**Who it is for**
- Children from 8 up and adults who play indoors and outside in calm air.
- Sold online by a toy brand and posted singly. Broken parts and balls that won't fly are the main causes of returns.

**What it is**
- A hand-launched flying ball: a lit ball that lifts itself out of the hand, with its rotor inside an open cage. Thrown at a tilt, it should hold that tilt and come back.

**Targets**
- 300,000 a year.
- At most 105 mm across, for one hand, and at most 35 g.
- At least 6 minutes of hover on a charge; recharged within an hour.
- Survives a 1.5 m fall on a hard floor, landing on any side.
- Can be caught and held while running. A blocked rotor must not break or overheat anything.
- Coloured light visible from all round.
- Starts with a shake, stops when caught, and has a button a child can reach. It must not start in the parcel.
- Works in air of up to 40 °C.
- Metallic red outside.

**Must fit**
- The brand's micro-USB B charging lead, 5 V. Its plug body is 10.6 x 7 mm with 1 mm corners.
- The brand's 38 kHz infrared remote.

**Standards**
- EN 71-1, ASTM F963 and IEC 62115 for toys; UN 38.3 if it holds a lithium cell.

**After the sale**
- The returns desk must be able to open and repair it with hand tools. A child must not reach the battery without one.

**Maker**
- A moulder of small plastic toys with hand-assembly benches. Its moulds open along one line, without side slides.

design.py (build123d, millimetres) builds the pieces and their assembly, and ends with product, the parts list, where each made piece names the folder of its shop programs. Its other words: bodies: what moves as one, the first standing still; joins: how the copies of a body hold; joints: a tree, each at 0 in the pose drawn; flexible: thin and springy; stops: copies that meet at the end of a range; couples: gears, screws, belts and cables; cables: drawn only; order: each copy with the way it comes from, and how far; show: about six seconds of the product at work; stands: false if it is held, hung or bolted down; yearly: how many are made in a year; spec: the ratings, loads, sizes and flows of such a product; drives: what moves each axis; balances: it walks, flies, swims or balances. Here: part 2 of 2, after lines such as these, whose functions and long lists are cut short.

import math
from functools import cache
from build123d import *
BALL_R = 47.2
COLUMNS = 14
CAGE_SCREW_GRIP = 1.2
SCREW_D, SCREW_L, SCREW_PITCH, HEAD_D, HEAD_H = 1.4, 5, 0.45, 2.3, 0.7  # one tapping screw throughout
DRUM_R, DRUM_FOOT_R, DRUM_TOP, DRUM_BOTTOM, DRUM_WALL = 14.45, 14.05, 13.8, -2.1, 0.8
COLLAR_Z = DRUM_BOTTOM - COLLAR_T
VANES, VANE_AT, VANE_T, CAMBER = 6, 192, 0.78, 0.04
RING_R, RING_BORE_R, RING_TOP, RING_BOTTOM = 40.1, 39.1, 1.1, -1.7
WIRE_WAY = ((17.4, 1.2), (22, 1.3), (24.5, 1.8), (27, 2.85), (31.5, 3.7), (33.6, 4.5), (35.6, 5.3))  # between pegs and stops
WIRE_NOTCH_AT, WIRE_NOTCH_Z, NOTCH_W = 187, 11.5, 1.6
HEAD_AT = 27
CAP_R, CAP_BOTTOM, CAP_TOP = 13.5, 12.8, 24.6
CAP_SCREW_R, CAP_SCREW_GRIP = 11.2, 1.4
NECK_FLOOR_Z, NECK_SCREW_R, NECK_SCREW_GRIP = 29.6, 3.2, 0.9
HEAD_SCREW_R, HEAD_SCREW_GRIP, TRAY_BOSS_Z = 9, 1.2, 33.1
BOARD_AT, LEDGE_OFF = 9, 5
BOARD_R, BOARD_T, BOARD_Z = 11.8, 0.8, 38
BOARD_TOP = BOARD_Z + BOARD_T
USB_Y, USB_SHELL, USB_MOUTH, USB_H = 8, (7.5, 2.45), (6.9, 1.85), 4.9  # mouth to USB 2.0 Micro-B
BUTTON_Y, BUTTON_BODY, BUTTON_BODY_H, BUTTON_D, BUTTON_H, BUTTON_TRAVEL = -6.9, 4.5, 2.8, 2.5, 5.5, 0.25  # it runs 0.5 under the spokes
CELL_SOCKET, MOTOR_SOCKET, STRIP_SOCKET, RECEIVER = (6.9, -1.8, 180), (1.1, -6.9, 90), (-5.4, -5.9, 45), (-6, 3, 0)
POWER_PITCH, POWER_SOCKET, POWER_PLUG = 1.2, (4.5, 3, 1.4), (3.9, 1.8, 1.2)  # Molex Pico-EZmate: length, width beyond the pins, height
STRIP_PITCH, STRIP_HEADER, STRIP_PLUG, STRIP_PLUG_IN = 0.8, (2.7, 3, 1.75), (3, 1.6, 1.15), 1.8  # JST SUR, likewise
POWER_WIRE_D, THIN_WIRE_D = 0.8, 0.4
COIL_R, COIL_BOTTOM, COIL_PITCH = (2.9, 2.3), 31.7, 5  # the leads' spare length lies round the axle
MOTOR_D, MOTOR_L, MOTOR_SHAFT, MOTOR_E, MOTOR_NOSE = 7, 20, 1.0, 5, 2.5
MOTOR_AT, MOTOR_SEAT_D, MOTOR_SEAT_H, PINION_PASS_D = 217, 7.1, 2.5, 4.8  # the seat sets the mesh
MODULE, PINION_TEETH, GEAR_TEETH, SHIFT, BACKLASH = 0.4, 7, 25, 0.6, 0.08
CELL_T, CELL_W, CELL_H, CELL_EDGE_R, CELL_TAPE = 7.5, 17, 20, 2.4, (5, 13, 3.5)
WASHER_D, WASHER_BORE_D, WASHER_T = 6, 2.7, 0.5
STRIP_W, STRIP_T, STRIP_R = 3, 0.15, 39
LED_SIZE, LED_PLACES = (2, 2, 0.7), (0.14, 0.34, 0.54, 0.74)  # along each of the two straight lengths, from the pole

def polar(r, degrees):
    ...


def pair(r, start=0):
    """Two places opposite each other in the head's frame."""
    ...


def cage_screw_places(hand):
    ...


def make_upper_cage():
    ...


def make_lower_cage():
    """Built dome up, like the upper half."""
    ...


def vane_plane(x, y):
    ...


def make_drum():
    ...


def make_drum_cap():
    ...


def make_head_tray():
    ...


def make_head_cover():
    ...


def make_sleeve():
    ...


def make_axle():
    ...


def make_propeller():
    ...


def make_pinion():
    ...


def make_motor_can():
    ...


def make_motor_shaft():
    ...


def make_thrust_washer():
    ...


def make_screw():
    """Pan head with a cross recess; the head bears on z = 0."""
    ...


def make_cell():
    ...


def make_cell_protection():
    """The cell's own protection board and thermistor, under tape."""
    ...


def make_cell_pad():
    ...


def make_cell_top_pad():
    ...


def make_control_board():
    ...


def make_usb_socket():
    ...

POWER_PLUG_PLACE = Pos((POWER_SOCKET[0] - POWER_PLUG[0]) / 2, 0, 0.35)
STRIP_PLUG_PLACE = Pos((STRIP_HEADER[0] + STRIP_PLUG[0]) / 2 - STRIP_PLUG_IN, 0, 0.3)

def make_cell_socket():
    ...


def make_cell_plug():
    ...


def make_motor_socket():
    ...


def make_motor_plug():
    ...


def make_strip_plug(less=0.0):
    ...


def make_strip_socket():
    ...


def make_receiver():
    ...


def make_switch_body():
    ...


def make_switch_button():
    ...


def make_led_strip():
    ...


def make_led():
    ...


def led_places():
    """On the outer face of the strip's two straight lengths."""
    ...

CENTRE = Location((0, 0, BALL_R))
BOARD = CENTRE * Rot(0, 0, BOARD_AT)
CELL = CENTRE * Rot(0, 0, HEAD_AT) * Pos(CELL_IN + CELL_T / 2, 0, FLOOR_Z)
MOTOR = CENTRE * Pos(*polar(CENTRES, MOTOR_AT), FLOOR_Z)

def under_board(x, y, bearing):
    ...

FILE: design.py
if __name__ == "__main__":
    screw, led = make_screw(), make_led()
    assembly = Compound(children=[
        CENTRE * make_upper_cage(),  # Upper cage-1
        CENTRE * Rot(0, 180, 0) * make_lower_cage(),  # Lower cage-1
        *[CENTRE * place * Pos(0, 0, -CAGE_SCREW_GRIP) * Rot(180, 0, 0) * screw for place in cage_screw_places(1)],  # Cage screw
        CENTRE * make_axle(),  # Axle-1
        CENTRE * make_drum(),  # Vaned drum-1
        CENTRE * make_drum_cap(),  # Drum cap-1
        CENTRE * make_head_tray(),  # Head tray-1
        CENTRE * make_head_cover(),  # Head cover-1
        *[CENTRE * place * Pos(0, 0, CAP_BOTTOM + CAP_SCREW_GRIP) * screw for place in pair(CAP_SCREW_R, 90)],  # Core screw
        *[CENTRE * place * Pos(0, 0, NECK_FLOOR_Z + NECK_SCREW_GRIP) * screw for place in pair(NECK_SCREW_R)],  # Core screw
        *[CENTRE * place * Pos(0, 0, BOARD_TOP + HEAD_SCREW_GRIP) * screw for place in pair(HEAD_SCREW_R)],  # Core screw
        MOTOR * Rot(180, 0, 0) * make_motor_can(),  # Motor can-1
        MOTOR * Rot(180, 0, 0) * make_motor_shaft(),  # Motor shaft-1
        MOTOR * Pos(0, 0, -MOTOR_E) * make_pinion(),  # Pinion-1
        CENTRE * Pos(0, 0, COLLAR_Z - WASHER_T) * make_thrust_washer(),  # Thrust washer-1
        CENTRE * make_propeller(),  # Propeller-1
        CENTRE * make_sleeve(),  # Spacer sleeve-1
        CELL * make_cell(),  # Cell-1
        CELL * Pos(0, 0, CELL_H) * make_cell_protection(),  # Cell protection-1
        CELL * Plane.YZ.offset(CELL_T / 2).location * Pos(0, CELL_H / 2) * make_cell_pad(),  # Cell pad-1
        CELL * Pos(0, 0, CELL_H + CELL_TAPE[2]) * make_cell_top_pad(),  # Cell top pad-1
        BOARD * Pos(0, 0, BOARD_Z) * make_control_board(),  # Control board-1
        BOARD * Pos(0, USB_Y, BOARD_TOP) * make_usb_socket(),  # USB socket-1
        BOARD * Pos(0, BUTTON_Y, BOARD_TOP) * make_switch_body(),  # Power switch-1
        BOARD * Pos(0, BUTTON_Y, BOARD_TOP) * make_switch_button(),  # Power button-1
        under_board(*RECEIVER) * make_receiver(),  # Infrared receiver-1
        under_board(*CELL_SOCKET) * make_cell_socket(),  # Cell socket-1
        under_board(*CELL_SOCKET) * POWER_PLUG_PLACE * make_cell_plug(),  # Cell plug-1
        under_board(*MOTOR_SOCKET) * make_motor_socket(),  # Motor socket-1
        under_board(*MOTOR_SOCKET) * POWER_PLUG_PLACE * make_motor_plug(),  # Motor plug-1
        under_board(*STRIP_SOCKET) * make_strip_socket(),  # Strip socket-1
        under_board(*STRIP_SOCKET) * STRIP_PLUG_PLACE * make_strip_plug(),  # Strip plug-1
        CENTRE * make_led_strip(),  # LED strip-1
        *[CENTRE * place * led for place in led_places()],  # LED
    ])


def spot(frame, x, y, z):
    return (frame * Pos(x, y, z)).position


def lead(d, colour, points, start, end):
    """A wire that turns with the core, through points, leaving and arriving along start and end."""
    ways = [Vector(start), *((b - a).normalized() + (c - b).normalized() for a, b, c in zip(points, points[1:], points[2:])), Vector(end)]
    return {"d": d, "finish": f"{colour} plastic",
            "through": [["core", [round(v, 2) for v in p], [round(v, 3) for v in w.normalized()]] for p, w in zip(points, ways)]}


def around(r, bearing, z):
    return spot(CENTRE, *polar(r, bearing), z)


def up_neck(bearing, sweep, aside):
    """Up the neck at bearing, then wound clockwise round the axle. Unwound, it lets the board stand on edge beside the axle for plugging."""
    points = [around(COIL_R[0] + aside, bearing, z) for z in (CAP_TOP - 0.5, NECK_FLOOR_Z + 0.4)]
    for k in range(1, 7):
        turn = sweep * k / 6
        points.append(around(COIL_R[0] + (COIL_R[1] - COIL_R[0]) * k / 6 + aside, bearing - turn, COIL_BOTTOM + COIL_PITCH * turn / 360))
    return points


def plugged(d, colour, points, start, socket, place, plug, aside):
    """A lead whose last point is the back of its plug."""
    end = spot(under_board(*socket) * place, plug[0] / 2, aside, plug[2] / 2)
    return lead(d, colour, [*points, end], start, (*polar(-1, BOARD_AT + socket[2]), 0))


def cell_lead(colour, side):
    step = side * (POWER_WIRE_D + 0.05)
    points = [spot(CELL, -CELL_TAPE[0] / 2, -3.8 - step, CELL_H + 1.2), *up_neck(315, 290, step)]
    return plugged(POWER_WIRE_D, colour, points, (*polar(-1, HEAD_AT), 0), CELL_SOCKET, POWER_PLUG_PLACE, POWER_PLUG, side * POWER_PITCH)


def motor_lead(colour, side):
    points = [spot(MOTOR * Rot(0, 0, MOTOR_AT), side * MOTOR_D / 5, 0, MOTOR_L - 0.4), *up_neck(260, 270, side * (POWER_WIRE_D + 0.05) / 2)]
    return plugged(POWER_WIRE_D, colour, points, (0, 0, 1), MOTOR_SOCKET, POWER_PLUG_PLACE, POWER_PLUG, side * POWER_PITCH / 2)


def strip_lead(colour, side):
    """From the strip along the ring, behind the pegs of a vane, in at the drum's notch and up the neck."""
    step, vane, notch = side * (THIN_WIRE_D + 0.05), CENTRE * Rot(0, 0, VANE_AT), CENTRE * Rot(0, 0, WIRE_NOTCH_AT)
    z = RING_TOP + 2 + 2 * step
    points = [spot(CENTRE, STRIP_T / 2 - STRIP_R, 0, z), spot(CENTRE, -37.6, -2.6, z), spot(vane, 37.9 + step, -2, RING_TOP + 1), spot(vane, 38.2 + step, 3.6, RING_TOP + 1.2)]
    points += [spot(vane * vane_plane(x, y).location, 0, step, VANE_T / 2 + 0.5) for x, y in WIRE_WAY[::-1]]
    points += [spot(notch, r, step, WIRE_NOTCH_Z + 0.7 + 0.6 * step) for r in (DRUM_R + 0.3, DRUM_R - 2)]
    points += [around(8, 165 + 8 * step, 15 + step), around(4 + step, 140, 20), *up_neck(135, 210, step)]
    return plugged(THIN_WIRE_D, colour, points, (1, -0.6, 0), STRIP_SOCKET, STRIP_PLUG_PLACE, STRIP_PLUG, side * STRIP_PITCH)


def connector(name, grams):
    return {"bought": name, "material": "LCP, with brass contacts", "finish": "black plastic", "grams": grams}


def made(folder, material, finish):
    return {"folder": folder, "material": material, "finish": finish}


def copies(name, first, last):
    return [f"{name}-{n}" for n in range(first, last + 1)]


def put(names, way, travel):
    return {"put": names, "from": [0, 0, way], "travel": travel}


RED, WHITE = "#b00f18 metallic plastic", "#e6ebf2 plastic"  # the red is pigment in the PP, which takes no vacuum coat here
SCREW = {"bought": "tapping screw for plastics 1.4 x 5, pan head 2.3, cross recess PH00", "material": "steel", "finish": "nickel", "grams": 0.07,
         "threads": [{"male": True, "d": SCREW_D, "pitch": -SCREW_PITCH, "from": [0, 0, 0], "to": [0, 0, -SCREW_L]}]}
MOTOR_NAME = "coreless motor 7 x 20, shaft 1, 3.7 V, 70000 rpm"  # wound to order: 0.485 ohm, 0.505 mN m an ampere
CELL_NAME = "lithium polymer pouch cell 751720, 3.7 V, 0.2 Ah, 20C, with protection board that cuts at 2.5 A +-10% and 10k NTC thermistor, 23.5 long with them, leads"
STRIP_NAME = "addressable RGB LED strip, 3 mm polyimide, 8 LEDs 2020, 3.7 V 0.3 W"  # ordered with its two eyes and its lead
SWITCH_NAME = "tactile switch 4.5 x 4.5 x 5.5, surface mount, 1.6 N"
LEDS = copies("LED", 1, 2 * len(LED_PLACES))
SOCKETS, PLUGS = ([f"{name} {half}-1" for name in ("Cell", "Motor", "Strip")] for half in ("socket", "plug"))
AXLE_LINE = {"at": [0, 0, BALL_R], "axis": [0, 0, 1]}

# The carton's 38 kHz remote and its USB lead, whose plug body is 10.6 x 7 at most, are left out
product = {
    "name": "Flying orb, hand-launched flying ball toy",
    "yearly": 300000,
    "pieces": {
        "Upper cage": made("upper_cage", "PP", RED),
        "Lower cage": made("lower_cage", "PP", RED),
        "Vaned drum": made("drum", "PP", WHITE),
        "Drum cap": made("drum_cap", "PP", WHITE),
        "Head tray": made("head_tray", "PP", WHITE),
        "Head cover": made("head_cover", "PP", "#e6ebf2 translucent plastic"),
        "Spacer sleeve": made("sleeve", "PP", WHITE),
        "Propeller": made("propeller", "PA6", WHITE),
        "Pinion": made("pinion", "acetal (POM)", "white plastic"),
        "Axle": made("axle", "stainless steel 304", "steel"),
        "Cell pad": made("cell_pad", "foam", "black foam"),
        "Cell top pad": made("cell_top_pad", "foam", "black foam"),
        "Control board": made("control_board", "FR4", "blue plastic"),
        "Cage screw": SCREW,
        "Core screw": SCREW,
        # The washer lies loose on the axle and is counted with the core; it and the propeller's bore get a trace of grease
        "Thrust washer": {"bought": "ptfe washer M2.5, 2.7 x 6 x 0.5", "material": "ptfe", "finish": "white plastic", "grams": 0.0245},
        "Motor can": {"bought": MOTOR_NAME, "material": "steel, nickel plated", "finish": "nickel", "grams": 3.31},
        "Motor shaft": {"bought": MOTOR_NAME, "material": "stainless steel", "finish": "steel", "grams": 0.18},
        "Cell": {"bought": CELL_NAME, "material": "foil pouch, lithium polymer", "finish": "silver foil", "grams": 4.7},
        "Cell protection": {"bought": CELL_NAME, "material": "circuit board under insulating tape", "finish": "black tape", "grams": 0.3},
        "USB socket": {"bought": "micro-USB B socket, upright, Molex 105133-0001, 5 V 1.8 A", "material": "stainless steel", "finish": "nickel", "grams": 0.2},
        "Power switch": {"bought": SWITCH_NAME, "material": "PA6", "finish": "black plastic", "grams": 0.1},
        "Power button": {"bought": SWITCH_NAME, "material": "PA6", "finish": "black plastic", "grams": 0.02},
        "Infrared receiver": {"bought": "infrared receiver module 38 kHz, Everlight IRM-H638T, 2.7 to 5.5 V", "material": "epoxy", "finish": "black plastic", "grams": 0.1},
        "Cell socket": connector("board socket Molex Pico-EZmate 78171-0003, 3 pins, 2.5 A", 0.04),
        "Cell plug": connector("plug Molex Pico-EZmate 78172-0003, 3 pins, 2.5 A, crimped on the cell's leads", 0.03),
        "Motor socket": connector("board socket Molex Pico-EZmate 78171-0002, 2 pins, 3 A", 0.03),
        "Motor plug": connector("plug Molex Pico-EZmate 78172-0002, 2 pins, 3 A, crimped on the motor's leads", 0.02),
        "Strip socket": connector("board socket JST SM03B-SURS-TF, 3 pins, 0.5 A", 0.03),
        "Strip plug": connector("plug JST 03SUR-32S, 3 pins, 0.5 A, pressed on the strip's leads", 0.02),
        "LED strip": {"bought": STRIP_NAME, "material": "polyimide", "finish": "#c8923c plastic", "grams": 0.12, "flexible": True},
        "LED": {"bought": STRIP_NAME, "material": "epoxy", "finish": "led", "grams": 0.008},
    },
    "bodies": {
        "cage": ["Lower cage-1", "Upper cage-1", *copies("Cage screw", 1, COLUMNS // 2)],
        "core": ["Vaned drum-1", "Axle-1", "Drum cap-1", "Head tray-1", "Head cover-1", *copies("Core screw", 1, 6), "Motor can-1", "Thrust washer-1",
                 "Spacer sleeve-1", "Cell-1", "Cell protection-1", "Cell pad-1", "Cell top pad-1", "Control board-1", "USB socket-1", "Power switch-1",
                 "Infrared receiver-1", *SOCKETS, *PLUGS, "LED strip-1", *LEDS],
        "propeller": ["Propeller-1"],
        "motor rotor": ["Motor shaft-1", "Pinion-1"],
        "button": ["Power button-1"],
    },
    "joins": [
        ["Axle-1", "Vaned drum-1", "press"], ["Spacer sleeve-1", "Axle-1", "press"], ["Motor can-1", "Vaned drum-1", "press"],
        ["Pinion-1", "Motor shaft-1", "press"],
        ["Cell pad-1", "Cell-1", "glue"], ["Cell top pad-1", "Cell protection-1", "glue"],  # the foam is self-adhesive
        ["Cell protection-1", "Cell-1", "glue"],  # it comes welded to the cell's tabs and taped down
        *([part, "Control board-1", "solder"] for part in ("USB socket-1", "Power switch-1", "Infrared receiver-1", *SOCKETS)),
        *([plug, socket, "press"] for plug, socket in zip(PLUGS, SOCKETS)),
        *([led, "LED strip-1", "solder"] for led in LEDS),
    ],
    "joints": [
        {"name": "core spin", "type": "hinge", "on": "cage", "moves": "core", **AXLE_LINE},
        {"name": "propeller", "type": "hinge", "on": "core", "moves": "propeller", **AXLE_LINE},
        {"name": "motor", "type": "hinge", "on": "core", "moves": "motor rotor", "at": list(MOTOR.position), "axis": [0, 0, 1]},
        {"name": "button", "type": "slide", "on": "core", "moves": "button", "at": list(spot(BOARD, 0, BUTTON_Y, BOARD_TOP + BUTTON_H)), "axis": [0, 0, -1],
         "range": [0, BUTTON_TRAVEL]},
    ],
    "stops": [{"joint": "button", "at": BUTTON_TRAVEL, "between": ["Power button-1", "Power switch-1"]}],
    "couples": [{"follows": "motor", "drive": "propeller", "ratio": -GEAR_TEETH / PINION_TEETH, "between": ["Pinion-1", "Propeller-1"]}],
    # The motor gives 0.73 mN m running and 2.5 stalled, geared 25:7. The core has no drive: the reaction turns it.
    # Hovering takes 0.29 N: 2.2 mN m, the propeller at 9,400 rpm and the core at 3,600 the other way, and 1.5 A at 3.25 V on the warm motor, which loses 1.65 W.
    # Cell, protection, plugs, leads, Q1 and R3 add 0.27 ohm. With them it lifts 0.37 N on a full cell and 0.31 N at 3.7 V open circuit,
    #   and stays up down to 3.55 V, or 3.7 V with the can 50 K warm: nine tenths of the cell at a mean 1.5 A, 7 minutes.
    "drives": [{"joint": "propeller", "by": ["Motor can-1", "Motor shaft-1"], "rated": 0.0022, "peak": 0.0052, "speed": 78000, "brake": False}],
    "balances": True,  # it flies, steadied by its spin
    "stands": False,  # it is held or thrown, and rolls when put down
    # Rails. VBUS: 5 V, 0.3 A from the USB socket to the charger U2. VBAT: 3.7 V from the cell, 1.6 A in flight, by the red and black leads
    #   to the plug at BT1; the white lead is the cell's thermistor. VLED: VBAT through Q2, 0.08 A. 3V3: from VLED through U3, 1 mA for the sensors.
    # Motor: VBAT and the low-side switch Q1 (5 A, 20 A in pulses) at J3, by the red and blue leads. U1 ramps it up and holds it within 2 A;
    #   a blocked rotor draws 4.9 A for the 20 ms in which U1 sees it on the shunt R3 and cuts it. Should U1 fail, the cell's protection cuts at 2.5 A.
    #   At part throttle the current can stay below that, so a watchdog stops the motor if U1 hangs.
    # LED strip: VLED, data and ground at J4, by three thin wires. Button SW1, the accelerometer U4 (shake and catch) and the remote's
    #   38 kHz receiver U5 sit on the board and go straight to U1; its firmware, which isn't part of this design, cuts the motor on each of them.
    # All of it turns with the core, so no wire crosses a joint. Each lead ends in a keyed plug under the board.
    "cables": [
        *(cell_lead(colour, side) for colour, side in zip(("red", "black", "white"), (-1, 0, 1))),
        *(motor_lead(colour, side) for colour, side in zip(("red", "blue"), (-1, 1))),
        *(strip_lead(colour, side) for colour, side in zip(("#d8b0a0", "#d8c8a8", "#b8b8b8"), (-1, 0, 1))),
    ],
    "order": [
        {"put": ["Vaned drum-1"]},
        put(["Axle-1"], -1, 60),
        {"group": "motor", "steps": [{"put": ["Motor can-1", "Motor shaft-1"]}, put(["Pinion-1"], -1, 10)]},  # pressed flush with the shaft's end
        put(["@motor"], 1, 55),
        put(["Thrust washer-1"], -1, 46),
        put(["Propeller-1"], -1, 46),
        put(["Spacer sleeve-1"], -1, 38),  # home against the journal
        {"group": "cell", "steps": [{"put": ["Cell-1", "Cell protection-1"]}, {"put": ["Cell pad-1"], "from": [*polar(1, HEAD_AT), 0], "travel": 5},
                                    put(["Cell top pad-1"], 1, 5)]},
        put(["@cell"], 1, 50),
        {"group": "strip", "steps": [{"put": ["LED strip-1"]}, {"put": LEDS, "from": [-1, 0, 0], "travel": 40}]},  # its supplier's work
        {"put": ["@strip"], "from": [-1, 0, 0], "travel": 40},  # sprung into the holder and hooked on the sleeve; its lead is laid along the vane
        put(["Drum cap-1"], 1, 36),  # the three plugs are led up through the cap and the tray
        put(copies("Core screw", 1, 2), 1, 20),
        put(["Head tray-1"], 1, 25),  # then the strip's upper eye is hooked on
        put(copies("Core screw", 3, 4), 1, 20),
        {"group": "board", "steps": [{"put": ["Control board-1"]}, put(["USB socket-1"], 1, 5), put(["Power switch-1", "Power button-1"], 1, 5),
                                     put(["Infrared receiver-1", *SOCKETS], -1, 5),
                                     {"put": ["Strip plug-1"], "from": [*polar(1, BOARD_AT + STRIP_SOCKET[2]), 0], "travel": 3},
                                     put(["Motor plug-1"], -1, 5), put(["Cell plug-1"], -1, 5)]},  # plugged while it stands beside the axle, the cell last
        put(["@board"], 1, 14),
        put(["Head cover-1"], 1, 12),
        put(copies("Core screw", 5, 6), 1, 12),
        put(["Lower cage-1"], -1, 50),
        put(["Upper cage-1"], 1, 50),
        put(copies("Cage screw", 1, COLUMNS // 2), -1, 25),
    ],
    "show": [
        {"move": {"button": BUTTON_TRAVEL}, "seconds": 0.4},
        {"move": {"button": 0}, "light": True, "seconds": 0.4},
        {"move": {"propeller": -900, "core spin": 240}, "light": True, "seconds": 1.7},
        {"move": {"propeller": -5400, "core spin": 1440}, "light": True, "seconds": 3.5, "steady": True},
    ],
    "spec": {"size": [95, 95, 95], "grams": 27, "volts": 3.7, "watts": 5.7, "run_hours": 0.1, "use": "toy, held", "drop_mm": 1500, "rpm": 13000},
}
